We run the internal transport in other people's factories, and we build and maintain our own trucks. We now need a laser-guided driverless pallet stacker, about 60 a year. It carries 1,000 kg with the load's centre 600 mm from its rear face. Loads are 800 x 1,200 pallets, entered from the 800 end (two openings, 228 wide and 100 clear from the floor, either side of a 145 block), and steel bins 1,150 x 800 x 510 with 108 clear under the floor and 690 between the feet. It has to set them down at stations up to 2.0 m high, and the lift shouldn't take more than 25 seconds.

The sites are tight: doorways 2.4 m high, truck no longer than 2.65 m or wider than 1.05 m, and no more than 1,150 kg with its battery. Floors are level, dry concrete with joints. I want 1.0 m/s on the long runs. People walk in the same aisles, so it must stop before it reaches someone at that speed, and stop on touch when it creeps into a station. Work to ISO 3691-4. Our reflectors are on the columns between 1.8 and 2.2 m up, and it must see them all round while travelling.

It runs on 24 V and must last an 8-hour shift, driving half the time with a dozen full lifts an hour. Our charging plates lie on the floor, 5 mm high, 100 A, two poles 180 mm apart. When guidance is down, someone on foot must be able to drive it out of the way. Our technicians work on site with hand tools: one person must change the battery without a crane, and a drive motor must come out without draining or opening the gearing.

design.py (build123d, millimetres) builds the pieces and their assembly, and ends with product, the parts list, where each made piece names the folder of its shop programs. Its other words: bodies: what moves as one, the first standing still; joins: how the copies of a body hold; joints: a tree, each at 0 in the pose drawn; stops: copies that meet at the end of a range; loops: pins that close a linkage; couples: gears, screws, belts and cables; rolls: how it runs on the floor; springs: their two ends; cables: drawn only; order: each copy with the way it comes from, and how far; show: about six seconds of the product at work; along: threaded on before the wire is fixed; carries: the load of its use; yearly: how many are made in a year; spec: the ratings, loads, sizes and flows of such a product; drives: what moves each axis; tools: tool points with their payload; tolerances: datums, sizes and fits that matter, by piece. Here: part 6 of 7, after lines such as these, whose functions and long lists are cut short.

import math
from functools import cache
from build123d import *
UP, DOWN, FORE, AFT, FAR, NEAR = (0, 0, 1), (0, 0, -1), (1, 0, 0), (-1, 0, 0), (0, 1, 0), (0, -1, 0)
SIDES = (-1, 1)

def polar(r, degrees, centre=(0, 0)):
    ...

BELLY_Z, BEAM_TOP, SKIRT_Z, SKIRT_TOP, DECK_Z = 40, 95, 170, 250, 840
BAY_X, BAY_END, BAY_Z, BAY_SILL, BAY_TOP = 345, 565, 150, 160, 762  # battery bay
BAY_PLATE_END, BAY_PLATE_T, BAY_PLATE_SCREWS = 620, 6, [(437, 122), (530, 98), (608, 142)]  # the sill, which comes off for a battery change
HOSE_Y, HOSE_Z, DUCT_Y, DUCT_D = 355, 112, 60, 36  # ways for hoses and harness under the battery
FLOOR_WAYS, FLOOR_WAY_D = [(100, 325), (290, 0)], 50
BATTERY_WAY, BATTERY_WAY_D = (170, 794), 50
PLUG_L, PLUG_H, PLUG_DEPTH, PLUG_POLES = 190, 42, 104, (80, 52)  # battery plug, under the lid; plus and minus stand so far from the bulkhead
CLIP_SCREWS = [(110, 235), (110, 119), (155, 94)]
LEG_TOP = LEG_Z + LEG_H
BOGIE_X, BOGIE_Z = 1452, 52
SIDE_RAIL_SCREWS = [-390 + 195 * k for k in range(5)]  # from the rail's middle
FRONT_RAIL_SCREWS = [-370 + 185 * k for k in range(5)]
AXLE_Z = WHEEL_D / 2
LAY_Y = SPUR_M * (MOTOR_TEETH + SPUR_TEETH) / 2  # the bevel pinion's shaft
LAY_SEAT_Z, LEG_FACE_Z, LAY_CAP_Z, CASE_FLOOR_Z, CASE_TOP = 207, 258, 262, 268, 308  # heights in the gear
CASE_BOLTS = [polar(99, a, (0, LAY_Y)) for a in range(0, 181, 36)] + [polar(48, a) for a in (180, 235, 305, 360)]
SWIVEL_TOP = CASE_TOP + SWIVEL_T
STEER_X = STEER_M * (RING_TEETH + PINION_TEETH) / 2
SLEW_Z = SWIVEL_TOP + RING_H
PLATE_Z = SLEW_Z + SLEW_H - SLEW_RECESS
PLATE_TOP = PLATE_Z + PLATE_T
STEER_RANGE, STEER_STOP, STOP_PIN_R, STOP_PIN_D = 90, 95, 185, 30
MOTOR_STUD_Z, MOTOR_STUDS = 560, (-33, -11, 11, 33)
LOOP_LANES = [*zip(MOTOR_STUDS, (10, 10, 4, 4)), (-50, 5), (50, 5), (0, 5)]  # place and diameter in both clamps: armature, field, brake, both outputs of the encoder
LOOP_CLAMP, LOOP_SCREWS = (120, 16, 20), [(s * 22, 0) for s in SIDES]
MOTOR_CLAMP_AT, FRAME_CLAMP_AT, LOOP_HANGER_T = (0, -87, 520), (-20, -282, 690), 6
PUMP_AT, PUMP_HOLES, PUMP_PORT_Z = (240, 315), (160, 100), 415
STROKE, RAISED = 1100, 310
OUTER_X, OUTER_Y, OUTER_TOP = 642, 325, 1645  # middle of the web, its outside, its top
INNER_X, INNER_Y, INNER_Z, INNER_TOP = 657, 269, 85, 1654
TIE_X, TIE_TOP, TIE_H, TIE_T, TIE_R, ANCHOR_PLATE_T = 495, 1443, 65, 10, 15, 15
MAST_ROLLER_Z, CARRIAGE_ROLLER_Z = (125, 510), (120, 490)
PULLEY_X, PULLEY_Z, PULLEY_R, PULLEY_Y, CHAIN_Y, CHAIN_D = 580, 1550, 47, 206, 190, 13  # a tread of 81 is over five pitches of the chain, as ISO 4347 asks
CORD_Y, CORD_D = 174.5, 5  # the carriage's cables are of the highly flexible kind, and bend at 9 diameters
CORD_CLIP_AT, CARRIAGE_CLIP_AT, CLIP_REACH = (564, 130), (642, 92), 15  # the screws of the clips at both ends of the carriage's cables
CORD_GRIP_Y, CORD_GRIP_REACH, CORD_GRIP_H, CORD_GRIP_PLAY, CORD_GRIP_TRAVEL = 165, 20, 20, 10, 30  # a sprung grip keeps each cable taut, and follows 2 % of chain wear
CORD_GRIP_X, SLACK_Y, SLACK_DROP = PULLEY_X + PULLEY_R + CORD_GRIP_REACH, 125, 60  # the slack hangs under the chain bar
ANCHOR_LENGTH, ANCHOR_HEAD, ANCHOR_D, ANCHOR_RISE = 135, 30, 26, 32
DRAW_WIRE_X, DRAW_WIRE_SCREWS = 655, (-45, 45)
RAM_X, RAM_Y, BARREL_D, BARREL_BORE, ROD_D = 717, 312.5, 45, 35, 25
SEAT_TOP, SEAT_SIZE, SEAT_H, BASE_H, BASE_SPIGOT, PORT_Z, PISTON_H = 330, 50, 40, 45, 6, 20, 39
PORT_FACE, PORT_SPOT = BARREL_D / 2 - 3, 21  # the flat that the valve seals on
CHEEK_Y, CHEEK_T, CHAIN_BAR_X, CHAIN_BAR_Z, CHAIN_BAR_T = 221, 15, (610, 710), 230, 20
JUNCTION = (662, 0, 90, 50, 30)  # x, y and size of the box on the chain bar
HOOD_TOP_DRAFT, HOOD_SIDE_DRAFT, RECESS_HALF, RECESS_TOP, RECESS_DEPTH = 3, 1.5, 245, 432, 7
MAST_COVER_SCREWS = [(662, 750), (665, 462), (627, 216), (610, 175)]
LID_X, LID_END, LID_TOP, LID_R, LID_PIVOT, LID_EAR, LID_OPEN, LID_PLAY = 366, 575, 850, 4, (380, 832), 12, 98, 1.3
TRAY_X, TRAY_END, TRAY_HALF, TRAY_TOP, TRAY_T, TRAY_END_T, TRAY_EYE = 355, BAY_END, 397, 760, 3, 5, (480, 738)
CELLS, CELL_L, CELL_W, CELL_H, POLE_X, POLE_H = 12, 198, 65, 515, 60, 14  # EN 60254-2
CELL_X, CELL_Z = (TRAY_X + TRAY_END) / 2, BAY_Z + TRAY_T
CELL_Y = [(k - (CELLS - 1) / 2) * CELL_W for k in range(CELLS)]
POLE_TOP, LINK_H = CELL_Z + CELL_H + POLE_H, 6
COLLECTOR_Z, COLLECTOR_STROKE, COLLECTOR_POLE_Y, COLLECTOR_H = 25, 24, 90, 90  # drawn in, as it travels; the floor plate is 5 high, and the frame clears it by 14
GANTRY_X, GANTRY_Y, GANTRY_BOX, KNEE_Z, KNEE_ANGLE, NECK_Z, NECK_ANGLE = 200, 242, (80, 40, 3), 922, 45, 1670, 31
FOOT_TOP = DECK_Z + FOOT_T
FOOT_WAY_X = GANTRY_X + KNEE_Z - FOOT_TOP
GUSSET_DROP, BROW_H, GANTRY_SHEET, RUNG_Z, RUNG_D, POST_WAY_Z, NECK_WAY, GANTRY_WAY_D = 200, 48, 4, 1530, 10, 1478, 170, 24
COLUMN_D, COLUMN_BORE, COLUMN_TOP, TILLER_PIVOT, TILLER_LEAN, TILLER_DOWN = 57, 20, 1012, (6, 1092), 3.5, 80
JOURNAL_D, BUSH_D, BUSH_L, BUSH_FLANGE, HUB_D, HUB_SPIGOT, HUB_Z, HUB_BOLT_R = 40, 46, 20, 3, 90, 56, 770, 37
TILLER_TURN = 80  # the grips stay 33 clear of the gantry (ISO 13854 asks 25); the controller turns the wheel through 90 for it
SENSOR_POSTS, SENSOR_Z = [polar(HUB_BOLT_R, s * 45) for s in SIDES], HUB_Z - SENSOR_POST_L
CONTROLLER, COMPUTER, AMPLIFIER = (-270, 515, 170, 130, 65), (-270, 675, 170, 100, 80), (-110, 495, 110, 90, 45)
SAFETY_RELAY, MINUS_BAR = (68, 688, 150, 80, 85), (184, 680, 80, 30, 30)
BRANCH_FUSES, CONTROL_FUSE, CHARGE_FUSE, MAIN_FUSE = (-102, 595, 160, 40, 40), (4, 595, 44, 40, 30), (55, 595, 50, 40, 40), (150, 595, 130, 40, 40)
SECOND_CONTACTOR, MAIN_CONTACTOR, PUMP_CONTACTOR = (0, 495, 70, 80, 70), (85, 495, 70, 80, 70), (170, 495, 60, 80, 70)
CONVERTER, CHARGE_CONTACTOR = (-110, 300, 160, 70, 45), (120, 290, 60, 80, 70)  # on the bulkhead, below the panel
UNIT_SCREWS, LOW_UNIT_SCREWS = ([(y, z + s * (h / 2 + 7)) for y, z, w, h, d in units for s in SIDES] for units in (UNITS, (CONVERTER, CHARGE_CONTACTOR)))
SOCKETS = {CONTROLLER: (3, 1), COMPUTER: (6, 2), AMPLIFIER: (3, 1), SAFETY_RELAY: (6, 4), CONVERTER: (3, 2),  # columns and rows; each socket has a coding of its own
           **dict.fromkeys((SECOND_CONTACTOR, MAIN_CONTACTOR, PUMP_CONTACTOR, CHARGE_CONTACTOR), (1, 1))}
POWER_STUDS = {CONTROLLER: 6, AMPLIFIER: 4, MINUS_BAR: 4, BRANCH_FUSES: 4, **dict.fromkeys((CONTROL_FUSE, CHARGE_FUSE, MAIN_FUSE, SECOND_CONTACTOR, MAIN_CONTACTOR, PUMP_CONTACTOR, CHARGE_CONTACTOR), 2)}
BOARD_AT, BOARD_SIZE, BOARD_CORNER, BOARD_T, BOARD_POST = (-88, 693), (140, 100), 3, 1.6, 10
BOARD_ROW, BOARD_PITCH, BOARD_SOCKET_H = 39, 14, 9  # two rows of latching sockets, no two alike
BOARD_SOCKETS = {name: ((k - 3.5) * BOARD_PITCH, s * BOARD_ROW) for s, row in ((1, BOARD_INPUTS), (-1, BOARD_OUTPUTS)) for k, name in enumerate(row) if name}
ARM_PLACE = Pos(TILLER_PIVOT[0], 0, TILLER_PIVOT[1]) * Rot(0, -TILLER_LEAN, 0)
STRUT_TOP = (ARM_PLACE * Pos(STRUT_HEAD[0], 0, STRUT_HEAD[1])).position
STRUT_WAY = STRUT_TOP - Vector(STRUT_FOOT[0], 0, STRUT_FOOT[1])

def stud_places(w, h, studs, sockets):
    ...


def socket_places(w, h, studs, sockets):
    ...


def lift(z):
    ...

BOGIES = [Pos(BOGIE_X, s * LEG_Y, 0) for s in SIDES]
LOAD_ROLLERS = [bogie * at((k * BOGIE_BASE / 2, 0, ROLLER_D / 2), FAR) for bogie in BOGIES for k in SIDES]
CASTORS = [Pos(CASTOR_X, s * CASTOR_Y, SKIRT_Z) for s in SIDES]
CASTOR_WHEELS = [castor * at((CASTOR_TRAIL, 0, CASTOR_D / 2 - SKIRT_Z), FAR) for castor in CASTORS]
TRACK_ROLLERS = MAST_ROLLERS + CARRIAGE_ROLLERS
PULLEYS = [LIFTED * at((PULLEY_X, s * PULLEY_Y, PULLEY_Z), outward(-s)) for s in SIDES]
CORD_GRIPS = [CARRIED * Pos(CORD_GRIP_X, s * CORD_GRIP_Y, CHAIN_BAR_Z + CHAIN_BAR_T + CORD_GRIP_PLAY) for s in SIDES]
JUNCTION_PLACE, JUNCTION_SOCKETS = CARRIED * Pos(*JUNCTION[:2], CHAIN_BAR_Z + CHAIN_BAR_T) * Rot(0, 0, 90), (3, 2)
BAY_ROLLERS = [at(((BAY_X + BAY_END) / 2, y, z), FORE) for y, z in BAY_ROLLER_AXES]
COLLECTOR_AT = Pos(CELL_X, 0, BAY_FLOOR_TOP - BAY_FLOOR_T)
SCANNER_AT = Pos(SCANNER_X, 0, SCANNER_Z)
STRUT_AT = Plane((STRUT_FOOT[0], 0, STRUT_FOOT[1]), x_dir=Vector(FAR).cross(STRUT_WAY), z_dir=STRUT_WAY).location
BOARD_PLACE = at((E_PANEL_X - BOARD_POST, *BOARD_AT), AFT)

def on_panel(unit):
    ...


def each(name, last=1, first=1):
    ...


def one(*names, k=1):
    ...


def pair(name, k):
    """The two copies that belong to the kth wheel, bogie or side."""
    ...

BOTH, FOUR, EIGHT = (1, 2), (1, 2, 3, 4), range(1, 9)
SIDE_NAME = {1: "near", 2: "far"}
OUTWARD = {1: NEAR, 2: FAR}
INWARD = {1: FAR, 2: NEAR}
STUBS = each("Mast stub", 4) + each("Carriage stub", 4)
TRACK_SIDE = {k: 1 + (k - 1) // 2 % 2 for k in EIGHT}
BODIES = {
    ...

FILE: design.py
    "steering encoder shaft": one("Steering encoder shaft") + one("Steering key", "Steering pinion", "Steering circlip", k=2),
    "inner mast": [*one("Near inner upright", "Far inner upright", "Head band", "Head beam", "Height vane", "Inner foot bar"),
                   *[copy for k in BOTH for copy in one("Pulley hanger", "Ram lug", "Pulley stub", "Pulley stub circlip", "Piston", "Piston seal", "Piston circlip", "Piston rod", "Rod screw", k=k)],
                   *each("Chain keeper", 2), *each("Carriage stop", 2),
                   *[copy for k in FOUR for copy in one("Mast stub", "Track bearing inner ring", "Stub circlip", "Pad shim", "Thrust pad", "Pulley bearing inner ring", k=k)]],
    "carriage": [*one("Heel plate", "Top bar", "Chain bar", "Junction box", "Load switch", "Load flap", "Bin"), "Switch nut-3", *each("Carriage stub", 4), *each("Fork rib", 4), *each("Tip sensor screw", 4),
                 *[copy for k in BOTH for copy in one("Fork", "Fork conduit", "Load stop", "Carriage gusset", "Carriage cheek", "Junction box screw", "Flap screw", "Fork tip sensor", "Cord spring", k=k)],
                 *[copy for k in FOUR for copy in one("Track bearing inner ring", "Stub circlip", "Pad shim", "Thrust pad", k=k + 4)],
                 *[copy for k in BOTH for copy in one("Chain anchor", "Anchor lock nut", "Anchor nut", "Chain pin", "Chain pin circlip", "Cord clip", "Cord clip screw", k=k + 2)]],
    **{f"{SIDE_NAME[k]} cord grip": one("Cord grip", "Cord grip guide", k=k) for k in BOTH},
    **{f"track roller {k}": one("Track roller", k=k) for k in EIGHT},
    **{f"battery roller {k}": one("Battery roller", k=k) for k in FOUR},
    "charging shoe": one("Charging shoe"),
    **{f"{SIDE_NAME[k]} pulley": one("Chain pulley", "Pulley circlip", k=k) + pair("Pulley bearing outer ring", k) for k in BOTH},
    **{f"{SIDE_NAME[k]} bogie": [f"Bogie pivot-{k}", *pair("Bogie link", k), *pair("Pivot pin", k), *pair("Roller axle", k), *each("Axle pin", 4 * k, 4 * k - 3),
                                 *each("Load bearing inner ring", 4 * k, 4 * k - 3), *each("Roller spacer", 4 * k, 4 * k - 3)] for k in BOTH},
    **{f"load roller {k}": [f"Load roller-{k}", *pair("Load bearing outer ring", k)] for k in FOUR},
    **{f"{SIDE_NAME[k]} castor fork": [f"Castor fork-{k}"] for k in BOTH},
    **{f"{SIDE_NAME[k]} castor wheel": [f"Castor wheel-{k}"] for k in BOTH},
    "tiller column": one("Tiller column", "Column circlip", "Column stop arm", "Tiller potentiometer rotor", "Yoke base", "Strut lug", "Tiller stop bar", "Tiller pin", "Tiller circlip",
                         "Gas spring spacer", "Gas spring pin", "Yoke cheek", "Switch cheek", "Tiller switch") + ["Switch nut-4"],
    "tiller arm": [*one("Tiller arm", "Arm hub", "Arm fin", "Tiller head", "Belly switch"), *each("Tiller head screw", 2), *each("Tiller head nut", 2), *each("Thumb switch", 2),
                   *one("Gas spring spacer", "Gas spring pin", k=2)],
    "gas spring tube": one("Gas spring tube"),
    "gas spring rod": one("Gas spring rod"),
    "battery lid": [*one("Battery lid", "Lid vent cover"), *each("Lid handle", 2), *each("Handle screw", 4)],
    "scanner head": one("Scanner head"),
}


def joined(how, copy, *others):
    return [[other, copy, how] for other in others]


def each_side(how, *pairs):
    """Joins that both sides have; # stands for the side's number, and @ for its name."""
    return [[name.replace("#", str(k)).replace("@", SIDE_NAME[k].title()) for name in names] + [how] for k in BOTH for names in pairs]


JOINS = [
    # Chassis
    *each_side("weld", ("Leg-#", "Middle sill-1"), ("Leg-#", "Side sill-#"), ("Leg-#", "Bulkhead-1"), ("Leg-#", "Mast wall-1"), ("Side sill-#", "Side plate-#"), ("Side plate-#", "Bulkhead-1"),
               ("Side plate-#", "Mast wall-1"), ("Side plate-#", "Battery floor-1"), ("Side plate-#", "Floor plate-1"), ("Side plate-#", "Skirt-1"), ("Side plate-#", "Bumper beam-1"),
               ("Side plate-#", "Head plate-1"), ("Drive web-#", "Floor plate-1"), ("Drive web-#", "Bulkhead-1"), ("Drive seat-#", "Drive web-#"), ("Nose block-#", "Leg-#"),
               ("Deck rib-#", "Head plate-1"), ("Deck rib-#", "Bulkhead-1"), ("Hood post-#", "Floor plate-1")),
    *[join for k in BOTH for copy in one("Leg", "Nose block", k=k) for join in joined("weld", copy, *pair("Leg nose", k))], *[[*pair("Leg nose", k), "weld"] for k in BOTH],
    ["Cable hanger-1", "Head plate-1", "weld"],
    *joined("weld", "Bulkhead-1", *one("Battery floor", "Floor plate", "Head plate")), ["Battery floor-1", "Mast wall-1", "weld"], ["Skirt-1", "Floor plate-1", "weld"],
    # Bogies
    *[[f"Axle pin-{k}", f"Roller axle-{(k + 1) // 2}", "press"] for k in EIGHT], *[[f"Pivot pin-{k}", f"Bogie pivot-{(k + 1) // 2}", "press"] for k in FOUR],
    *[[f"Load bearing outer ring-{k}", f"Load roller-{(k + 1) // 2}", "press"] for k in EIGHT],
    # Bumper: the rubber's foot lies in the rail's slot, and glue at its ends keeps it from creeping along
    *each_side("glue", ("Side switching edge-#", "Side rail-#")), ["Front switching edge-1", "Front rail-1", "glue"],
    # Drive unit
    *joined("press", "Gear leg-1", "Wheel shaft seal-1", "Leg dowel-1", *each("Wheel bearing cup", 2)), *joined("press", "Wheel shaft-1", *each("Wheel bearing cone", 2)),
    *joined("press", "Bevel pinion-1", *each("Pinion bearing cone", 2)), *joined("press", "Swivel plate-1", *each("Case dowel", 2), *each("Ring dowel", 2)),
    ["Wheel encoder hub-1", "Traction rotor-1", "clamp"],
    ["Motor circlip-1", "Traction rotor-1", "snap"], ["Steering circlip-1", "Steering motor shaft-1", "snap"], ["Steering circlip-2", "Steering encoder shaft-1", "snap"],
    # Masts and cylinders
    *each_side("weld", ("@ outer upright-1", "Mast beam-1"), ("@ outer upright-1", "Mast beam-2"), ("@ outer upright-1", "Cross tie-1"), ("@ outer upright-1", "Anchor plate-1"),
               ("@ outer upright-1", "Cylinder seat-#"), ("@ inner upright-1", "Head band-1"), ("@ inner upright-1", "Inner foot bar-1"), ("@ inner upright-1", "Pulley hanger-#"),
               ("@ inner upright-1", "Ram lug-#"), ("Pulley hanger-#", "Head band-1"), ("Pulley stub-#", "Pulley hanger-#"), ("Chain keeper-#", "Pulley hanger-#"),
               ("@ inner upright-1", "Head beam-1"), ("Pulley hanger-#", "Head beam-1"), ("@ inner upright-1", "Carriage stop-#"), ("Barrel-#", "Cylinder base-#"), ("Barrel-#", "Cylinder head-#")),
    ["Cross tie-1", "Anchor plate-1", "weld"], *joined("weld", "Head band-1", "Head beam-1", "Height vane-1"), ["Height vane-1", "Far inner upright-1", "weld"],
    *[join for k in BOTH for join in joined("weld", f"{SIDE_NAME[k].title()} outer upright-1", *pair("Guard boss", k)) + joined("weld", f"{SIDE_NAME[k].title()} inner upright-1", *pair("Mast stub", k))],
    *each_side("press", ("Wiper-#", "Gland-#")), *each_side("snap", ("Piston circlip-#", "Piston-#"), ("Pulley circlip-#", "Chain pulley-#"), ("Pulley stub circlip-#", "Pulley stub-#")),
    *[[f"Stub circlip-{k}", stub, "snap"] for k, stub in enumerate(STUBS, 1)], *[[f"Thrust pad-{k}", stub, "press"] for k, stub in enumerate(STUBS, 1)],
    *[join for k in BOTH for join in joined("press", f"Chain pulley-{k}", *pair("Pulley bearing outer ring", k))],
    *[[f"Chain pin circlip-{k}", f"Chain pin-{k}", "snap"] for k in FOUR],
    # Carriage
    *each_side("weld", ("Fork-#", "Heel plate-1"), ("Carriage gusset-#", "Heel plate-1"), ("Carriage gusset-#", "Top bar-1"), ("Carriage cheek-#", "Heel plate-1"), ("Carriage cheek-#", "Top bar-1"),
               ("Carriage cheek-#", "Chain bar-1"), ("Fork conduit-#", "Fork-#"), ("Load stop-#", "Heel plate-1")),
    *[join for k in BOTH for copy in (f"Fork-{k}", "Heel plate-1") for join in joined("weld", copy, *pair("Fork rib", k))],
    *[join for k in BOTH for join in joined("weld", f"Carriage cheek-{k}", *pair("Carriage stub", k))],
    *each_side("rests", ("Bin-1", "Fork-#")),
    # Gantry
    *each_side("weld", ("Gantry foot-#", "Gantry base-1"), ("Gantry foot-#", "@ gantry post-1"), ("Gantry neck-#", "@ gantry post-1"), ("Gantry neck-#", "Gantry top-1"),
               ("Gantry gusset-#", "Gantry neck-#"), ("Gantry brow-1", "Gantry neck-#"), ("Gantry rung-1", "@ gantry post-1"), ("Gantry stay-1", "@ gantry post-1")),
    ["Gantry brow-1", "Gantry top-1", "weld"],
    # Covers and battery
    ["Deck mat-1", "Deck-1", "glue"], ["Lid vent cover-1", "Battery lid-1", "weld"],
    ["Tray half-1", "Tray half-2", "weld"], *each_side("weld", ("Tray end-#", "Tray half-1"), ("Tray end-#", "Tray half-2"), ("Tray lug-#", "Tray half-2")),
    *each_side("glue", ("Lid friction washer-#", "Side plate-#")), *[[cell, half, "rests"] for cell in each("Battery cell", CELLS) for half in each("Tray half", 2)],
    # Tiller
    *joined("press", "Tiller hub-1", *each("Column bush", 2)), ["Column circlip-1", "Tiller column-1", "snap"], ["Tiller circlip-1", "Tiller pin-1", "snap"],
    *joined("weld", "Yoke base-1", *one("Tiller column", "Strut lug", "Yoke cheek", "Switch cheek")), *joined("press", "Tiller stop bar-1", *one("Yoke cheek", "Switch cheek")),
    *joined("weld", "Tiller arm-1", "Arm hub-1", "Arm fin-1"), *joined("snap", "Tiller head-1", "Belly switch-1", *each("Thumb switch", 2)),
]


def spot(place):
    return [round(v, 3) for v in place.position]


def hinge(name, on, moves, point, axis, **more):
    return {"name": name, "type": "hinge", "on": on, "moves": moves, "at": list(point), "axis": list(axis), **more}


def slide(name, on, moves, point, axis, **more):
    return {**hinge(name, on, moves, point, axis, **more), "type": "slide"}


LIFT_RANGE = [-RAISED, STROKE - RAISED]
JOINTS = [
    hinge("steering", "frame", "drive unit", (0, 0, SLEW_Z), UP, range=[-STEER_RANGE, STEER_RANGE]),
    hinge("traction", "drive unit", "drive wheel", (0, 0, AXLE_Z), FAR),
    hinge("pinion shaft", "drive unit", "pinion shaft", (0, LAY_Y, LAY_SEAT_Z), UP),
    hinge("traction rotor", "drive unit", "traction rotor", (0, 0, SWIVEL_TOP), UP),
    hinge("steering motor shaft", "frame", "steering motor shaft", (STEER_X, 0, PLATE_Z), UP),
    hinge("steering encoder shaft", "frame", "steering encoder shaft", (-STEER_X, 0, PLATE_Z), UP),
    slide("lift", "frame", "inner mast", (OUTER_X, 0, MAST_ROLLER_Z[0] + RAISED), UP, range=LIFT_RANGE),
    slide("carriage", "inner mast", "carriage", (INNER_X, 0, CARRIAGE_ROLLER_Z[0] + 2 * RAISED), UP, range=LIFT_RANGE),
    *[hinge(f"track roller {k}", "inner mast" if k < 5 else "carriage", f"track roller {k}", spot(TRACK_ROLLERS[k - 1]), FAR) for k in EIGHT],
    *[hinge(f"{SIDE_NAME[k]} pulley", "inner mast", f"{SIDE_NAME[k]} pulley", spot(PULLEYS[k - 1]), FAR) for k in BOTH],
    *[hinge(f"{SIDE_NAME[k]} bogie", "frame", f"{SIDE_NAME[k]} bogie", spot(BOGIES[k - 1] * lift(BOGIE_Z)), FAR, slack=True) for k in BOTH],
    *[hinge(f"load roller {k}", f"{SIDE_NAME[(k + 1) // 2]} bogie", f"load roller {k}", spot(LOAD_ROLLERS[k - 1]), FAR) for k in FOUR],
    *[hinge(f"{SIDE_NAME[k]} castor swivel", "frame", f"{SIDE_NAME[k]} castor fork", spot(CASTORS[k - 1]), UP) for k in BOTH],
    *[hinge(f"{SIDE_NAME[k]} castor wheel", f"{SIDE_NAME[k]} castor fork", f"{SIDE_NAME[k]} castor wheel", spot(CASTOR_WHEELS[k - 1]), FAR) for k in BOTH],
    hinge("tiller swivel", "frame", "tiller column", (0, 0, DECK_Z), UP, range=[-TILLER_TURN, TILLER_TURN]),
    hinge("tiller", "tiller column", "tiller arm", spot(ARM_PLACE), NEAR, range=[0, TILLER_DOWN], holds_by="hand"),  # the gas spring raises it and holds it on its stop
    hinge("gas spring eye", "tiller arm", "gas spring tube", tuple(STRUT_TOP), FAR),
    slide("gas spring", "gas spring tube", "gas spring rod", spot(STRUT_AT), tuple(STRUT_WAY.normalized())),
    hinge("battery lid", "frame", "battery lid", (LID_PIVOT[0], 0, LID_PIVOT[1]), NEAR, range=[0, LID_OPEN], holds_by=one("Lid friction washer", "Battery lid")),  # open, it also leans past centre
    *[hinge(f"battery roller {k}", "frame", f"battery roller {k}", spot(BAY_ROLLERS[k - 1]), FORE) for k in FOUR],
    slide("charging shoe", "frame", "charging shoe", spot(COLLECTOR_AT), DOWN, range=[0, COLLECTOR_STROKE]),
    *[slide(f"{SIDE_NAME[k]} cord grip", "carriage", f"{SIDE_NAME[k]} cord grip", spot(CORD_GRIPS[k - 1]), UP, range=[-CORD_GRIP_PLAY, CORD_GRIP_TRAVEL], holds_by="load") for k in BOTH],  # its cable holds it against the spring
    hinge("scanner", "frame", "scanner head", spot(SCANNER_AT), UP),
]


def put(way, travel, *copies):
    return {"put": list(copies), "from": list(way), "travel": travel}


def singly(way, travel, copies):
    return [put(way, travel, copy) for copy in copies]


def put_along(copy, *moves):
    return {"put": [copy], "path": [list(move) for move in moves]}


def group(name, first, *steps):
    return {"group": name, "steps": [{"put": first if isinstance(first, list) else [first]}, *steps]}


def both(name, travel, ways=OUTWARD, count=1):
    """The near side's copies, then the far side's."""
    return [put(ways[k], travel, *each(name, count * k, count * (k - 1) + 1)) for k in BOTH]


def bearing(name, k):
    return f"{name} bearing inner ring-{k}", f"{name} bearing outer ring-{k}"


def taper_bearing(name, k):
    return f"{name} bearing cup-{k}", f"{name} bearing cone-{k}"


def track_roller(k):
    way = OUTWARD[TRACK_SIDE[k]]
    return [put(way, 30, *one("Track roller", "Track bearing inner ring", k=k)), *singly(way, 15, one("Stub circlip", "Pad shim", "Thrust pad", k=k))]


def pulley(k):
    way = INWARD[k]
    return [group(f"pulley {k}", f"Chain pulley-{k}", put(way, 45, *bearing("Pulley", 2 * k - 1)), put(way, 45, *bearing("Pulley", 2 * k)), put(way, 15, f"Pulley circlip-{k}")),
            put(way, 45, f"@pulley {k}"), put(way, 15, f"Pulley stub circlip-{k}")]


def chain_anchors(first):
    anchor = lambda k: group(f"anchor {k}", f"Chain anchor-{k}", put(DOWN, 130, f"Anchor lock nut-{k}"), put(FAR, 35, f"Chain pin-{k}"), put(NEAR, 8, f"Chain pin circlip-{k}"))
    return [*[step for k in (first, first + 1) for step in (anchor(k), put(UP, 120, f"@anchor {k}"))], put(DOWN, 100, *each("Anchor nut", first + 1, first))]


def bogie(k):
    rollers = [step for n in (2 * k - 1, 2 * k) for step in (
        group(f"load roller {n}", f"Load roller-{n}", put(NEAR, 20, *bearing("Load", 2 * n - 1)), put(FAR, 20, *bearing("Load", 2 * n)), put(FAR, 100, f"Roller axle-{n}"),
              put(NEAR, 20, f"Roller spacer-{2 * n - 1}"), put(FAR, 20, f"Roller spacer-{2 * n}")),
        put(FAR, 30, f"@load roller {n}"))]
    return [group(f"bogie {k}", f"Bogie link-{2 * k - 1}", *rollers, put(FAR, 20, f"Bogie link-{2 * k}"), put(UP, 45, *each("Axle pin", 4 * k, 4 * k - 3))),
            put(UP, 90, f"@bogie {k}"), put(OUTWARD[k], 130, f"Bogie pivot-{k}"), put(UP, 45, *pair("Pivot pin", k))]


def steering_unit(k, name):
    return [group(name.lower(), one(name, f"{name} shaft"), put(FORE if k == 1 else AFT, 15, f"Steering key-{k}"), put(DOWN, 40, f"Steering pinion-{k}"), put(DOWN, 10, f"Steering circlip-{k}")),
            put_along(f"@{name.lower()}", (0, 0, 80), (0, -170, 0), (-700, 0, 0))]


def cylinder(k):
    return [group(f"cylinder {k}", f"Barrel-{k}", put(DOWN, 20, f"Cylinder base-{k}"), put(UP, 20, f"Cylinder head-{k}"),
                  group(f"ram {k}", f"Piston rod-{k}", put(DOWN, 25, f"Piston-{k}"), put(DOWN, 20, f"Piston seal-{k}"), put(DOWN, 10, f"Piston circlip-{k}")), put(UP, 900, f"@ram {k}"),
                  group(f"gland {k}", f"Gland-{k}", put(UP, 10, f"Wiper-{k}")), put(UP, 400, f"@gland {k}"), put(OUTWARD[k], 20, f"Hose-burst valve-{k}")),
            put(UP, 60, f"@cylinder {k}"), put(DOWN, 20, f"Cylinder nut-{k}")]


def side_panel_steps(k):
    extras = [put(NEAR, 40, "Horn-1"), put(FAR, 40, "Side panel nut-5"), put(NEAR, 10, "Fan grille-1"), put(NEAR, 10, *each("Grille screw", 4)),
              put(NEAR, 45, *each("Fan screw", 4)), put(FAR, 35, *each("Fan washer", 4)), put(FAR, 35, "Fan-1"), put(FAR, 15, *each("Fan nut", 4))]
    return [group(f"side panel {k}", f"{SIDE_NAME[k].title()} side panel-1", put(UP, 55, *one("Emergency stop button", "Amber lamp", k=k)), put(DOWN, 55, f"Side panel nut-{k}", f"Side panel nut-{k + 2}"),
                  *(extras if k == 1 else [])),
            put(OUTWARD[k], 120, f"@side panel {k}"), put(OUTWARD[k], 15, f"Panel screw-{k}"), put(UP, 15, f"Panel top screw-{k}")]


UNIT_NAMES = ["Traction controller", "Vehicle computer", "Steering amplifier", "Safety relay", "Control fuse", "Charge fuse", "Main contactor", "Pump contactor", "Main fuse", "Branch fuses", "Minus bar"]
ARM_UP, ARM_FRONT = (tuple((Rot(0, -TILLER_LEAN, 0) * Pos(way)).position) for way in (UP, AFT))
HOOD_UP = tuple((Rot(0, -HOOD_TOP_DRAFT, 0) * Pos(UP)).position)

ORDER = [
    # The chassis is welded up from the legs.
    {"put": ["Middle sill-1"]}, *both("Leg", 50), *both("Side sill", 50), put(FORE, 60, *each("Nose block", 2)), put(FORE, 70, "Leg nose-1", "Leg nose-3"), put(UP, 80, "Leg nose-2", "Leg nose-4"),
    put(AFT, 50, "Bulkhead-1"), put(UP, 50, "Mast wall-1"), put(UP, 720, "Battery floor-1"), put(AFT, 50, "Floor plate-1"), put(UP, 700, *each("Drive web", 2)),
    *both("Drive seat", 20, INWARD), *both("Side plate", 50), put(AFT, 150, "Skirt-1"), put(AFT, 80, "Bumper beam-1"),
    put(UP, 20, "Head plate-1"), put(AFT, 520, *each("Deck rib", 2)), put(DOWN, 20, "Cable hanger-1"), put(UP, 100, *each("Hood post", 2)),
    *[put_along(copy, (-110, 0, 0), (0, 0, 60), (-630, 0, 0)) for copy in one("DC converter", "Charge contactor") + each("Unit screw", len(UNIT_SCREWS + LOW_UNIT_SCREWS), len(UNIT_SCREWS) + 1)],
    # The drive plate is shimmed level on the coated chassis.
    group("drive plate", "Drive plate-1", put(DOWN, 20, *each("Steering stop", 2)), put(UP, 40, *each("Steering stop screw", 2))),
    put(UP, 10, *each("Drive plate shim", 6)), put_along("@drive plate", (0, 0, 5), (-620, 0, 0)), put(UP, 40, *each("Drive plate screw", 6)),
    put(AFT, 15, *each("Bulkhead grommet", 4), "Battery cable grommet-1"), put(FORE, 20, *each("Mast wall grommet", 2)), put(UP, 15, *each("Floor grommet", 2)),
    *bogie(1), *bogie(2),
    *[put(DOWN, 180, *one("Castor plate", "Castor fork", "Castor wheel", k=k)) for k in BOTH], put(DOWN, 20, *each("Castor screw", 8)),
    *[put(DOWN, 180, *one("Battery roller", "Battery roller axle", k=k)) for k in FOUR], put(DOWN, 40, *each("Battery roller shim", 8)),
    put(AFT, 30, *each("Battery roller screw", 4)), put(FORE, 30, *each("Battery roller screw", 8, 5)),
    put(DOWN, 150, *one("Charging contacts", "Charging shoe")), put(DOWN, 15, *each("Charging contact screw", 2)), put(FORE, 20, "Battery plug-1"), put(FORE, 15, *each("Battery plug screw", 2)),
    # Electrics and pump go into the empty drive compartment.
    group("electrics", "Electrical panel-1", put(AFT, 20, *one(*UNIT_NAMES), "Main contactor-2"), put(AFT, 15, *each("Unit screw", len(UNIT_SCREWS))), put(AFT, 10, *each("Board post", 4)),
          put(AFT, 20, "Interface board-1"), put(AFT, 15, *each("Board screw", 4))),
    put_along("@electrics", (-220, 0, 0), (0, -900, 0)), put(AFT, 15, *each("Electrical panel screw", 4)),
    put(UP, 80, "Safety scanner-1"), put(UP, 15, *each("Safety scanner screw", 2)),
    put_along("Hydraulic unit-1", (0, 0, 5), (-300, 0, 0), (0, 0, 130), (0, 400, 0)), *[put_along(screw, (0, 0, 520), (-700, 60, 0)) for screw in each("Hydraulic unit screw", 4)],
    *[step for k in BOTH for step in singly(INWARD[k], 8, each("Cable clip", 3 * k, 3 * k - 2))], *both("Clip screw", 20, count=len(CLIP_SCREWS)),

    # The drive unit is built on the bench and lifted in from below.
    group("drive unit", "Gear leg-1", put(NEAR, 40, *taper_bearing("Wheel", 1)), put(NEAR, 15, "Wheel shaft seal-1"), put(FAR, 120, "Wheel bearing spacer-1"), put(FAR, 100, *taper_bearing("Wheel", 2)),
          put(NEAR, 125, "Wheel shaft-1"), put(FAR, 80, "Crown shim-1"), put_along("Crown key-1", (-15, 0, 0), (0, 80, 0)), put_along("Crown key-2", (15, 0, 0), (0, 80, 0)),
          put(FAR, 80, "Crown wheel-1"), put(FAR, 40, "Wheel shaft nut-1"), put(UP, 60, "Pinion shim-1"),
          # The pinion slides in and out with its bearings, as often as the mesh is tried.
          group("pinion", "Bevel pinion-1", put(UP, 110, *taper_bearing("Pinion", 1)), put(UP, 90, "Bearing spacer-1"), put(UP, 70, *taper_bearing("Pinion", 2)),
                put(UP, 50, "Hub spacer-1"), put(FORE, 15, "Spur key-1")),
          put(UP, 90, "@pinion"), put(UP, 50, "Pinion shim-2"), put(UP, 15, "Leg dowel-1"), put(UP, 60, "Spur case-1"), put(UP, 45, *each("Gear leg screw", 4)),
          put(UP, 55, "Spur wheel-1"), put(UP, 15, "Pinion nut-1"), put(FAR, 15, "Oil plug-2"), put(NEAR, 15, "Breather-1"),
          group("drive head", "Swivel plate-1", put(DOWN, 15, *each("Case dowel", 2)), put(UP, 15, *each("Ring dowel", 2)), put(UP, 20, "Ring gear-1"),
                put(UP, 20, *one("Slewing bearing inner ring", "Slewing bearing outer ring")), put(UP, 75, *each("Inner ring screw", 8))),
          put(UP, 50, "@drive head"), *singly(DOWN, 65, each("Case screw", len(CASE_BOLTS))),
          group("gear cover", "Gear cover-1", put(NEAR, 15, "Cover seal-1"), put(FAR, 15, "Oil plug-1")), put(FAR, 20, "@gear cover"), put(FAR, 25, *each("Gear cover screw", 6)),
          put(NEAR, 60, *one("Drive wheel centre", "Drive tyre")), put(NEAR, 30, *each("Wheel bolt", 5))),
    put(DOWN, 420, "@drive unit"), *[put_along(screw, (0, 0, 60), (-600, 0, 0)) for screw in each("Outer ring screw", 12)],
    group("traction motor", one("Traction motor", "Traction rotor"), put(FORE, 15, "Motor key-1"), put(DOWN, 35, "Motor pinion-1"), put(DOWN, 10, "Motor circlip-1"), put(DOWN, 50, "Motor seal-1")),
    put_along("@traction motor", (0, 0, 142), (-500, 0, 0)), put(UP, 95, *each("Motor screw", 4)),
    put(FORE, 15, "Brake key-1"), put(UP, 100, *one("Brake body", "Brake disc")), put(UP, 65, *each("Brake screw", 3)),
    put(UP, 50, *one("Wheel encoder", "Wheel encoder hub")), put(UP, 15, *each("Wheel encoder screw", 2)), put(AFT, 25, "Encoder clamp screw-1"),
    *steering_unit(1, "Steering motor"), *steering_unit(2, "Steering encoder"), *singly(UP, 290, each("Steering screw", 8)),
    put(NEAR, 20, "Cable clamp-1"), put(NEAR, 35, *each("Cable clamp screw", 2)), put(FAR, 20, "Cable clamp-2"), put(FAR, 35, *each("Cable clamp screw", 4, 3)),
    # Deck and tiller
    group("tiller hub", "Tiller hub-1", put(UP, 25, "Column bush-1"), put(DOWN, 25, "Column bush-2"), put(DOWN, 15, *each("Sensor post", 2))),
    put_along("@tiller hub", (0, 0, -15), (-500, 0, 0)), put(UP, 25, *each("Tiller hub screw", 4)),
    group("deck", "Deck-1", put(UP, 45, *one("Deck mat", "Clear lamp", "Key switch", "Keypad", "Door sender")), put(DOWN, 45, *each("Deck nut", 4))),
    put(UP, 60, "@deck"), put(UP, 15, *each("Deck screw", 4)),
    group("tiller", "Tiller column-1", put(UP, 20, "Yoke base-1"), put(UP, 20, *one("Strut lug", "Yoke cheek", "Switch cheek")), put(FAR, 80, "Tiller stop bar-1"),
          group("tiller arm", "Tiller arm-1", put(FAR, 60, "Arm hub-1"), put(ARM_FRONT, 20, "Arm fin-1"),
                group("tiller head", "Tiller head-1", put(ARM_UP, 20, "Belly switch-1"), *both("Thumb switch", 25)),
                put(ARM_UP, 45, "@tiller head"), put(NEAR, 65, *each("Tiller head screw", 2)), put(FAR, 15, *each("Tiller head nut", 2))),
          put(ARM_UP, 120, "@tiller arm"), put(NEAR, 80, "Tiller pin-1"), put(FAR, 10, "Tiller circlip-1"), put(FAR, 15, "Tiller switch-1"), put(FAR, 35, "Switch nut-4"),
          put(FAR, 10, *each("Gas spring spacer", 2)), put(FAR, 20, *one("Gas spring tube", "Gas spring rod")), put(FAR, 25, *each("Gas spring pin", 2))),
    put(UP, 130, "@tiller"), put(DOWN, 45, "Column stop arm-1"), put(DOWN, 35, "Column circlip-1"),
    put(DOWN, 30, *one("Tiller potentiometer", "Tiller potentiometer rotor")), *[put_along(screw, (0, 0, -35), (-500, 0, 0)) for screw in each("Potentiometer screw", 2)],
    # The mast is built lying, and craned on.
    put(UP, 20, "Draw-wire encoder-1"), put(UP, 15, *each("Draw-wire screw", 2)), put(FORE, 70, "Bottom limit switch-1"), put(AFT, 50, "Switch nut-1"),
    # Each mast and the carriage is welded and coated before anything is fitted to it; the welding stands among the fitting here
    group("mast", "Cross tie-1", put(DOWN, 1700, "Near outer upright-1", "Far outer upright-1"), put(UP, 220, "Anchor plate-1"), put(AFT, 30, *each("Mast beam", 2), *each("Guard boss", 4)),
          put(FORE, 30, *each("Cylinder seat", 2)), put(FAR, 30, "Top limit switch-1"), put(FAR, 65, "Switch nut-2"), put(AFT, 20, "Mast screw-1"),
          *cylinder(1), *cylinder(2), put(FORE, 90, *each("Cylinder strap", 2)), *both("Strap screw", 15, count=2),
          group("inner mast", "Head band-1", put(DOWN, 60, "Near inner upright-1", "Far inner upright-1"), put(UP, 60, "Head beam-1"), put(UP, 30, *each("Carriage stop", 2)),
                put(AFT, 30, "Inner foot bar-1"), put(DOWN, 30, *each("Pulley hanger", 2)), put(FAR, 20, "Height vane-1"),
                put(FORE, 40, *each("Ram lug", 2)), *both("Pulley stub", 20, INWARD), *both("Chain keeper", 20, INWARD), *both("Mast stub", 15, count=2),
                *[step for k in FOUR for step in track_roller(k)],
                group("carriage", "Heel plate-1", put(FORE, 30, *each("Fork", 2)), put(DOWN, 70, *each("Fork conduit", 2)), put(DOWN, 70, *each("Fork rib", 4)), put(FORE, 20, *each("Load stop", 2)),
                      *both("Carriage gusset", 20), put(UP, 120, "Top bar-1"),
                      put(AFT, 30, *each("Carriage cheek", 2)), put(AFT, 120, "Chain bar-1"), *both("Carriage stub", 15, count=2), *[step for k in FOUR for step in track_roller(k + 4)],
                      put(UP, 20, "Junction box-1"), put(UP, 15, *each("Junction box screw", 2)), put(FORE, 70, "Load switch-1"), put(FORE, 50, "Switch nut-3"),
                      put(FORE, 20, "Load flap-1"), put(FORE, 15, *each("Flap screw", 2)),
                      put(DOWN, 40, *each("Fork tip sensor", 2)), put(DOWN, 25, *each("Tip sensor screw", 4)), *chain_anchors(3),
                      put(UP, 20, *each("Cord clip", 4, 3)), put(UP, 30, *each("Cord clip screw", 4, 3)),
                      *[step for k in BOTH for step in (group(f"grip guide {k}", f"Cord grip guide-{k}", put(UP, 120, f"Cord spring-{k}")), put(DOWN, 60, f"@grip guide {k}"), put(UP, 20, f"Cord grip-{k}"))]),
                put(DOWN, 800, "@carriage")),
          put(UP, 1600, "@inner mast"), put(UP, 50, *each("Rod screw", 2)), put(AFT, 30, "Height switch-1"), put(AFT, 40, *each("Height switch screw", 2)),
          *pulley(1), *pulley(2), *chain_anchors(1),
          put(UP, 20, *each("Cord clip", 2)), put(UP, 30, *each("Cord clip screw", 2))),
    put(UP, 820, "@mast"), put(FORE, 10, *each("Mast washer", 8)), put(FORE, 35, *each("Mast bolt", 8)),
    put(AFT, 20, "Guard-1"), put(AFT, 10, *each("Guard washer", 4)), put(AFT, 15, *each("Guard screw", 4)),
    # Gantry and scanner
    group("gantry", "Gantry base-1", put(UP, 30, *each("Gantry foot", 2)), put(UP, 30, "Near gantry post-1", "Far gantry post-1"), put(FORE, 100, "Gantry rung-1", "Gantry stay-1"),
          put(UP, 30, *each("Gantry neck", 2)), put(FORE, 20, *each("Gantry gusset", 2)), put(AFT, 30, "Gantry brow-1"), put(UP, 20, "Gantry top-1"),
          put(NEAR, 12, "Gantry grommet-1"), put((0, *polar(-1, NECK_ANGLE)), 12, "Gantry grommet-2"),
          put(DOWN, 20, "Radio modem-1"), put(UP, 15, "Modem nut-1"), put(UP, 20, *each("Levelling stud", 4)), put(UP, 45, *each("Stud lock nut", 4)), put(UP, 35, *each("Levelling nut", 4)),
          group("scanner", "Scanner plate-1", put(UP, 20, *one("Scanner base", "Scanner head", "Beacon")), put(DOWN, 20, *each("Scanner screw", 3))),
          put(UP, 25, "@scanner"), put(UP, 20, *each("Scanner plate nut", 4))),
    put(UP, 750, "@gantry"), put(UP, 25, *each("Gantry bolt", 4), *each("Stay bolt", 2)),
    # Battery, covers and bumper
    group("battery", "Tray half-1", put(FORE, 20, "Tray half-2"), *both("Tray end", 20), put(UP, 20, *each("Tray lug", 2)),
          *[put_along(f"Battery cell-{k}", (0, -s * CELL_W, 0), (0, 0, 640)) for k, s in ((1, -1), (CELLS, 1))], *singly(UP, 620, each("Battery cell", CELLS - 1, 2)),
          put(UP, 100, *each("Cell link", CELLS - 1), *each("Battery lug", 2)), put(UP, 100, *each("Pole screw", 2 * CELLS))),
    put(NEAR, 850, "@battery"),  # it rolls in from a changing trolley
    *[put_along(copy, (25, 0, 0), (0, 0, 100)) for copy in each("Battery knob", 2)],
    *both("Battery sill", 15), *both("Battery sill screw", 20, count=len(BAY_PLATE_SCREWS)), *both("Lid friction washer", 10),
    group("battery lid", "Battery lid-1", put(UP, 10, "Lid vent cover-1", *each("Lid handle", 2)), put(DOWN, 15, *each("Handle screw", 4))), put(UP, 100, "@battery lid"), *both("Lid spring", 10), *both("Lid pivot", 15),
    put(NEAR, 45, "Near mast cover-1"), put(FAR, 45, "Far mast cover-1"), *both("Mast cover screw", 15, count=len(MAST_COVER_SCREWS)),
    *side_panel_steps(1), *side_panel_steps(2),
    put(AFT, 400, "Hood-1"), put(HOOD_UP, 10, *each("Hood washer", 2)), put(HOOD_UP, 25, *each("Hood screw", 2)),
    *[step for k in BOTH for step in (group(f"side bumper {k}", f"Side rail-{k}", put(FORE, 1000, f"Side switching edge-{k}")), put(OUTWARD[k], 20, f"@side bumper {k}"))],
    *both("Side rail screw", 15, count=len(SIDE_RAIL_SCREWS)),
    group("front bumper", "Front rail-1", put(FAR, 950, "Front switching edge-1")), put(AFT, 20, "@front bumper"), put(AFT, 15, *each("Front rail screw", len(FRONT_RAIL_SCREWS))),
    put(UP, 120, "Bin-1"),
]


def lay(body, d, *corners):
    """Points of a cable along straight runs, which bends of 3.2 diameters join."""
    corners = [Vector(c) for c in corners]
    corners = [c for c, before in zip(corners, [None, *corners]) if before is None or (c - before).length > 0.5]
    ways = [(b - a).normalized() for a, b in zip(corners, corners[1:])]
    points = [(corners[0], ways[0])]
    for corner, before, after in zip(corners[1:], ways, ways[1:]):
        back = 3.2 * d * math.tan(math.radians(before.get_angle(after)) / 2)
        points += [(corner - before * back, before), (corner + after * back, after)] if back > 0.3 else []
    return [[body, [round(v, 1) for v in p], [round(v, 3) for v in way]] for p, way in [*points, (corners[-1], ways[-1])]]


def cable(d, finish, *runs):
    """Each run is a body and its corners; between two runs the cable hangs free."""
    return {"d": d, "finish": finish, "through": [point for body, *corners in runs for point in lay(body, d, *corners)]}


def fixed(d, finish, *corners):
    return cable(d, finish, ("frame", *corners))


def studs(unit, *diameters):
    """Where the lugs of cables of these diameters lie on a unit's power studs."""
    w, h, depth = unit[2:]
    return [spot(on_panel(unit) * Pos(*p, depth + 12 + d / 2)) for p, d in zip(stud_places(w, h, POWER_STUDS[unit], SOCKETS.get(unit)), diameters)]


def sockets(unit, *names):
    w, h, depth = unit[2:]
    return {name: spot(on_panel(unit) * Pos(*p, depth + 8)) for name, p in zip(names, socket_places(w, h, POWER_STUDS.get(unit, 0), SOCKETS[unit]))}


def board(name):
    return spot(BOARD_PLACE * Pos(*BOARD_SOCKETS[name], BOARD_T + BOARD_SOCKET_H))


def tail(end):
    """From the harness's plane to a socket; to one below the panel, round the edge of the drive plate."""
    x, y, z = end
    return [(HARNESS_X, y, z), end] if z > PLATE_TOP else [(HARNESS_X, y, PLATE_TOP + 50), (x - 20, y, PLATE_TOP + 15), (x - 20, y, z), end]


def into(end, z):
    """From the height z in the harness's plane to a socket."""
    return (HARNESS_X, end[1], z), *tail(end)


def between(a, b):
    return fixed(5, GREY, *tail(a)[::-1], *tail(b))


def from_deck(point, z, end):
    level = end[2] if end[2] > TRUNK_Z - 35 else TRUNK_Z
    return fixed(5, GREY, (*point, z), (*point, level), *into(end, level))


def from_below(lane, end):
    """Up through the floor, behind the drive well."""
    x, y = polar(17, 25 * lane, FLOOR_WAYS[1])
    return (x, y, HOSE_Z - 9), (x, y, PLATE_Z - 30), *into(end, LOW_TRUNK_Z)


def up_gantry(lane, start):
    """From a socket into the far leg of the gantry."""
    dx, dy = polar(6.5, 90 * lane)
    x, y = FOOT_WAY_X + dx, GANTRY_Y + dy
    level, plane = start[2] if start[2] > TRUNK_Z - 45 else TRUNK_Z - 10, HARNESS_X - 9 * (lane + 1)
    return start, (plane, *start[1:]), (plane, start[1], level), (plane, y, level), (x, y, level + 50), (x, y, FOOT_TOP + 5), (GANTRY_X + dx, y, KNEE_Z + 5)


def out_of_neck(dx, dz):
    neck = Pos(GANTRY_X + dx, GANTRY_Y, NECK_Z) * Rot(NECK_ANGLE, 0, 0)
    return [tuple((neck * Pos(0, y, z)).position) for y, z in ((6, 0), (6, NECK_WAY + dz), (-70, NECK_WAY + dz))]


def over_pulley(y):
    """The stations of a chain or cable on a pulley of the mast head."""
    z = PULLEY_Z + RAISED
    return [["inner mast", [PULLEY_X + dx * PULLEY_R, y, z + dz * PULLEY_R], list(way)] for dx, dz, way in ((-1, 0, UP), (0, 1, FORE), (1, 0, DOWN))]


def carriage_cable(s, corners, end):
    """Through a clip on the anchor plate, over a pulley, through its sprung grip, in a slack loop under the chain bar, and through a clip to the junction box."""
    rear, front, aside, grip = CORD_CLIP_AT[0] - CLIP_REACH, CORD_GRIP_X - CORD_GRIP_REACH, s * (CORD_Y - 8), BAR_TOP + CORD_GRIP_PLAY
    low, rise, turn = BAR_TOP - CHAIN_BAR_T - SLACK_DROP, BAR_TOP + 62, s * (CARRIAGE_CLIP_AT[1] - 26)
    return {"d": CORD_D, "finish": GREY, "through": [
        *lay("frame", CORD_D, *corners, (rear, s * 100, TIE_TOP + 7), (rear, aside, TIE_TOP + 7), (PULLEY_X - PULLEY_R, aside, TIE_TOP + CHAIN_END + 8)), *over_pulley(s * CORD_Y),
        *lay(f"{'near' if s < 0 else 'far'} cord grip", CORD_D, (front, s * CORD_GRIP_Y, grip + CORD_GRIP_H), (front, s * CORD_GRIP_Y, grip)),
        *lay("carriage", CORD_D, (front, s * CORD_GRIP_Y, low + 20), (front, s * CORD_GRIP_Y, low), (front, s * SLACK_Y, low), (front, s * SLACK_Y, BAR_TOP + 7), (front, turn, BAR_TOP + 7),
             (front, turn, rise), (*end[:2], rise), end)]}


def steering_loop(k, finish, start, end):
    """Down through the clamp on the motor, in a hanging loop, and up through the clamp on the frame. 430 lie between the clamps; full lock takes 405, with bends of 3.5 diameters."""
    (lane, d), (_, h, t) = LOOP_LANES[k], LOOP_CLAMP
    x, y, z = FRAME_CLAMP_AT[0] + lane, FRAME_CLAMP_AT[1] + t / 2, FRAME_CLAMP_AT[2]
    mouth, level = MOTOR_CLAMP_AT[2] - h / 2, z + 55 - lane / 2
    bottom = ["frame", [(lane + x) / 2, (LOOP_Y + y) / 2, LOOP_BOTTOM], [round(v, 3) for v in Vector(x - lane, y - LOOP_Y).normalized()]]
    return {"d": d, "finish": finish, "through": [*lay("drive unit", d, *start, (lane, LOOP_Y, mouth)), bottom, *lay("frame", d, (x, y, mouth), (x, y, level), *end(level))]}


def down_column(d, finish, offset, end, *runs):
    """Through the tiller's column, in whose bore it twists."""
    *above, (body, *corners) = runs
    return cable(d, finish, *above, (body, *corners, (*offset, DECK_Z)), ("frame", (*offset, HUB_Z - 20), (*offset, SENSOR_Z - 45), (90, offset[1], SENSOR_Z - 45), *into(end, end[2])))


def in_arm(*corners):
    return "tiller arm", *[spot(ARM_PLACE * Pos(c)) for c in corners]


GREY, RED, BLUE, SHEATH = "light grey plastic", "red plastic", "blue plastic", "black rubber"
HARNESS_X, TRUNK_Z, LOW_TRUNK_Z, HOSE_D = 222, 752, PLATE_TOP + 35, 13
MAINS, HEAVY, LIGHT = 15, 10, 4  # 70 mm2, 25 mm2 and 4 mm2
LOOP_Y, LOOP_BOTTOM = MOTOR_CLAMP_AT[1] - LOOP_CLAMP[2] / 2, PLATE_TOP + 25  # the steering loop hangs clear of the drive plate's screws
CHAIN_END = ANCHOR_RISE + ANCHOR_HEAD
BAR_TOP = CHAIN_BAR_Z + CHAIN_BAR_T + 2 * RAISED
PLUS_X, MINUS_X, PLUG_Z = BAY_X + PLUG_POLES[0], BAY_X + PLUG_POLES[1], BATTERY_WAY[1]
LUG_X, LUG_TOP = CELL_X - POLE_X + 20, POLE_TOP + 26
MINUS_STUDS = studs(MINUS_BAR, HEAVY, HEAVY, HEAVY, MAINS)  # pump, collector, traction controller, battery
BRANCH_STUDS = studs(BRANCH_FUSES, MAINS, HEAVY, LIGHT, HEAVY)  # feed, pump, steering, traction
DRIVE_STUDS = studs(CONTROLLER, *[HEAVY] * 4, LIGHT, LIGHT)  # plus, minus, armature, field
FUSE_STUDS, MAIN_STUDS, SECOND_STUDS = (studs(unit, MAINS, MAINS) for unit in (MAIN_FUSE, MAIN_CONTACTOR, SECOND_CONTACTOR))
PUMP_STUDS, CHARGE_STUDS, CHARGE_FUSE_STUDS = (studs(unit, HEAVY, HEAVY) for unit in (PUMP_CONTACTOR, CHARGE_CONTACTOR, CHARGE_FUSE))
CONTROL_STUDS, STEER_STUDS = studs(CONTROL_FUSE, LIGHT, LIGHT), studs(AMPLIFIER, *[LIGHT] * 4)
PUMP_POLES = [(PUMP_AT[0], PUMP_AT[1] + s * 25, PUMP_PORT_Z + 233) for s in SIDES]
RELAY = sockets(SAFETY_RELAY, "far button", "key", "tiller", "belly", "near button", "spare", "fork tips", "supply", "brake", "encoder", "board", "computer",
                "main contactor", "second contactor", "amplifier", "controller", "steering encoder", "service", "far edge", "scanner", "front edge", "near edge", "height switch")
PORTS = sockets(COMPUTER, "scanner", "modem", "keypad", "board", "supply", "relay", "charging", "collector", "draw-wire", "steering encoder", "amplifier", "controller")
LOGIC = sockets(CONVERTER, "relay", "board", "computer", "plus", "key", "minus")
DRIVE_PORTS, STEER_PORTS = sockets(CONTROLLER, "relay", "can", "encoder"), sockets(AMPLIFIER, "relay", "encoder", "can")
COILS = {unit: sockets(unit, "coil")["coil"] for unit in (MAIN_CONTACTOR, SECOND_CONTACTOR, PUMP_CONTACTOR, CHARGE_CONTACTOR)}
JUNCTION_PORTS = [spot(JUNCTION_PLACE * Pos(*p, JUNCTION[4] + 8)) for p in socket_places(*JUNCTION[2:4], 0, JUNCTION_SOCKETS)]

# Rails and what they feed:
#   Battery, 24 V 315 Ah, 246 A with all drives at their rating and 366 A for seconds: 320 A plug, 315 A fuse and two 350 A contactors in series, 70 mm2, to the
#     branch fuses, and back by the minus bar; the frame carries no current. The branches: traction controller (160 A fuse; 80 A, 200 A peak; armature and field),
#     pump contactor (160 A; 130 A; pump motor) and steering amplifier (40 A; 30 A; steering motor and its encoder).
#   Charging, 100 A: by its own contactor and 125 A fuse to the battery's side of the main contactors, so that it never feeds the drives past them, and a stop
#     neither breaks it nor is undone by it. The collector is dead until the vehicle computer has let it down on a floor plate and closes the charge contactor.
#   Logic, 24 V 12.5 A, of which 6.5 A are drawn at most: from ahead of the main fuse, through the 20 A control fuse and the converter, which the key switch enables. It feeds
#     the vehicle computer (navigation scanner, modem, keypad, steering encoder, draw-wire encoder and the collector's motor), the safety relay with its sensors, and the board.
#   Odometry: the wheel encoder's second output closes the traction controller's speed loop, and goes on by CAN to the vehicle computer, with 70 counts to the millimetre.
#   Interface board, outputs of 1.5 A: lowering valve, pump contactor, amber lamps, clear lamp, horn and fan. Inputs: key switch, tiller head and potentiometer,
#     both limit switches and the load switch. It also keys the door sender. The valve is shut when the draw-wire shows that the forks rest while lowering.
#   Stop circuit, in two channels: both stop buttons, the three switching edges, the safety scanner, the fork tip sensors, the tiller switch, the belly switch, the height
#     switch and the wheel and steering encoders. The safety relay holds both main contactors and reads their mirror contacts, enables both drives, feeds the board's valve and pump outputs,
#     tells the vehicle computer its state by CAN, and breaks the brake's coil on its DC side, against the brake's varistor. When it drops, all drives are dead, the valve is shut and the brake is on in 0.05 s.
#   Speeds that the relay allows. 1.2 m/s only hood first, with the wheel within 10 degrees of straight, the forks under 350 and the scanner's field clear to 1.2 m ahead of the
#     bumper: laden, the truck stops in 0.40 m, and runs 0.2 m before that. Forks first, with the forks higher, or with the field muted at a station, 0.3 m/s: it stops in 25 mm
#     of braking. With the wheel further over, 0.25 m/s, and the scanner's turning field: the bumper's corner stops in 40 mm, within the edges' 45 of crush. By tiller, only
#     while the arm is between its two brake zones. With the key held in its override, it creeps off a pressed edge; without power, the brake's hand release lets it be pushed.
CABLES = [
    *[{"d": CHAIN_D, "finish": "blackened steel",  # leaf chains LH1023, 33 kN, whose end links lie on the anchors' pins; drawn round and to the anchors' heads
       "through": [["frame", [PULLEY_X - PULLEY_R, s * CHAIN_Y, TIE_TOP + CHAIN_END], list(UP)], *over_pulley(s * CHAIN_Y),
                   ["carriage", [PULLEY_X + PULLEY_R, s * CHAIN_Y, BAR_TOP + CHAIN_END], list(DOWN)]]} for s in SIDES],
    *[fixed(HOSE_D, SHEATH, (PUMP_AT[0] - 90, PUMP_AT[1] + s * 22, PUMP_PORT_Z - 15), (FLOOR_WAYS[0][0], PUMP_AT[1] + s * 22, PUMP_PORT_Z - 15), (FLOOR_WAYS[0][0], FLOOR_WAYS[0][1] + s * 10, HOSE_Z),
            *([(220, HOSE_Y, HOSE_Z)] if s > 0 else [(245, FLOOR_WAYS[0][1] - 10, HOSE_Z), (245, -HOSE_Y, HOSE_Z)]),
            (RAM_X, s * (RAM_Y + PORT_FACE + 21), HOSE_Z), (RAM_X, s * (RAM_Y + PORT_FACE + 21), SEAT_TOP + PORT_Z - 30)) for s in SIDES],
    cable(1, "steel", ("frame", (DRAW_WIRE_X + 20, 0, LEG_TOP + 78), (DRAW_WIRE_X + 20, 0, LEG_TOP + 80)),
          ("carriage", (DRAW_WIRE_X + 20, 0, BAR_TOP - CHAIN_BAR_T - 2), (DRAW_WIRE_X + 20, 0, BAR_TOP - CHAIN_BAR_T))),
    # Battery to the branch fuses
    fixed(MAINS, RED, (LUG_X, CELL_Y[-1], LUG_TOP), (LUG_X, CELL_Y[-1], TRAY_TOP), (525, 250, TRAY_TOP), (525, -170, TRAY_TOP), (PLUS_X, -170, PLUG_Z), (PLUS_X, -PLUG_L / 2, PLUG_Z)),
    fixed(MAINS, BLUE, (LUG_X, CELL_Y[0], LUG_TOP), (LUG_X, CELL_Y[0], PLUG_Z), (MINUS_X, -220, PLUG_Z), (MINUS_X, -PLUG_L / 2, PLUG_Z)),
    *[fixed(MAINS, finish, (x, PLUG_L / 2, PLUG_Z), (x, y, PLUG_Z), (down, y, PLUG_Z), *end) for finish, x, y, down, end in (
        (RED, PLUS_X, BATTERY_WAY[0] + 9, 255, [(255, FUSE_STUDS[0][1], 660), FUSE_STUDS[0]]), (BLUE, MINUS_X, BATTERY_WAY[0] - 9, MINUS_STUDS[3][0], [MINUS_STUDS[3]]))],
    *[fixed(MAINS, RED, *ends) for ends in ((FUSE_STUDS[1], MAIN_STUDS[0]), (MAIN_STUDS[1], SECOND_STUDS[0]), (SECOND_STUDS[1], BRANCH_STUDS[0]))],
    # Traction, pump, steering and charging
    fixed(HEAVY, RED, BRANCH_STUDS[3], DRIVE_STUDS[0]),
    fixed(HEAVY, BLUE, MINUS_STUDS[2], (284, 166, 632), (284, -140, 632), (238, -200, 600), DRIVE_STUDS[1]),
    *[steering_loop(k, SHEATH, [(x, LOOP_Y, MOTOR_STUD_Z)], lambda z, end=DRIVE_STUDS[k + 2]: [(200, end[1], z), (200, end[1], 610), end]) for k, x in enumerate(MOTOR_STUDS)],
    fixed(HEAVY, RED, BRANCH_STUDS[1], (231, -60, 560), (231, 130, 560), PUMP_STUDS[1]),
    fixed(HEAVY, RED, PUMP_STUDS[0], (235, 220, 600), (235, 220, 695), (*PUMP_POLES[0][:2], 695), PUMP_POLES[0]),
    fixed(HEAVY, BLUE, MINUS_STUDS[0], (275, 270, 715), (*PUMP_POLES[1][:2], 715), PUMP_POLES[1]),
    fixed(LIGHT, RED, BRANCH_STUDS[2], STEER_STUDS[0]),
    fixed(LIGHT, BLUE, STEER_STUDS[1], (240, -115, 520), (240, -205, 520), DRIVE_STUDS[1]),
    *[fixed(LIGHT, SHEATH, (STEER_X, -40, 590 + 12 * k), (STEER_X, STEER_STUDS[k][1], 590 + 12 * k), (*STEER_STUDS[k][:2], 550), STEER_STUDS[k]) for k in (2, 3)],
    fixed(HEAVY, RED, FUSE_STUDS[1], CHARGE_FUSE_STUDS[0]),
    fixed(HEAVY, RED, CHARGE_FUSE_STUDS[1], (*CHARGE_FUSE_STUDS[1][:2], 370), (*CHARGE_STUDS[0][:2], 370), CHARGE_STUDS[0]),
    *[fixed(HEAVY, finish, (CELL_X - 60, s * 30, HOSE_Z), (CELL_X - 60, s * (DUCT_Y + 4), HOSE_Z), (FLOOR_WAYS[1][0], s * (DUCT_Y + 4), HOSE_Z), (FLOOR_WAYS[1][0], s * 8, 148), *end)
      for s, finish, end in ((-1, RED, [(FLOOR_WAYS[1][0], -8, 290), (245, 40, 310), CHARGE_STUDS[1]]),
                             (1, BLUE, [(FLOOR_WAYS[1][0], 8, 222), (280, 213, 222), (280, 213, 635), MINUS_STUDS[1]]))],
    # Logic and bus
    fixed(LIGHT, RED, FUSE_STUDS[0], (262, 160, 612), (262, 35, 612), CONTROL_STUDS[0]),
    fixed(LIGHT, RED, CONTROL_STUDS[1], (HARNESS_X, CONTROL_STUDS[1][1], 585), *into(LOGIC["plus"], 500)),
    fixed(LIGHT, BLUE, DRIVE_STUDS[1], (HARNESS_X, -200, 510), *tail(LOGIC["minus"])),
    between(LOGIC["relay"], RELAY["supply"]), between(LOGIC["board"], board("supply")), between(LOGIC["computer"], PORTS["supply"]),
    between(PORTS["controller"], DRIVE_PORTS["can"]), between(PORTS["amplifier"], STEER_PORTS["can"]), between(PORTS["board"], board("can")),
    between(board("pump"), COILS[PUMP_CONTACTOR]), between(PORTS["charging"], COILS[CHARGE_CONTACTOR]), between(PORTS["relay"], RELAY["computer"]),
    fixed(5, GREY, (CELL_X - 70, 15, HOSE_Z + 7), (368, 15, HOSE_Z + 7), (368, DUCT_Y - 7, HOSE_Z + 7), (318, DUCT_Y - 7, HOSE_Z + 7), *from_below(6, PORTS["collector"])),
    fixed(5, GREY, (STEER_X, -28, 660), (STEER_X, -70, 660), *into(STEER_PORTS["encoder"], 600)),
    *[fixed(5, GREY, (-STEER_X, 29, z), (-STEER_X, 185, z), (HARNESS_X, 185, z), *into(unit["steering encoder"], z)) for unit, z in ((PORTS, LOW_TRUNK_Z), (RELAY, LOW_TRUNK_Z + 14))],
    fixed(5, GREY, (PUMP_AT[0] - 117, PUMP_AT[1], PUMP_PORT_Z + 15), (100, PUMP_AT[1], PUMP_PORT_Z + 15), (100, 250, TRUNK_Z - 30), *into(board("valve"), TRUNK_Z - 30)),
    # Stop circuit
    between(RELAY["main contactor"], COILS[MAIN_CONTACTOR]), between(RELAY["second contactor"], COILS[SECOND_CONTACTOR]), between(RELAY["board"], board("supply")),
    between(RELAY["amplifier"], STEER_PORTS["relay"]), between(RELAY["controller"], DRIVE_PORTS["relay"]),
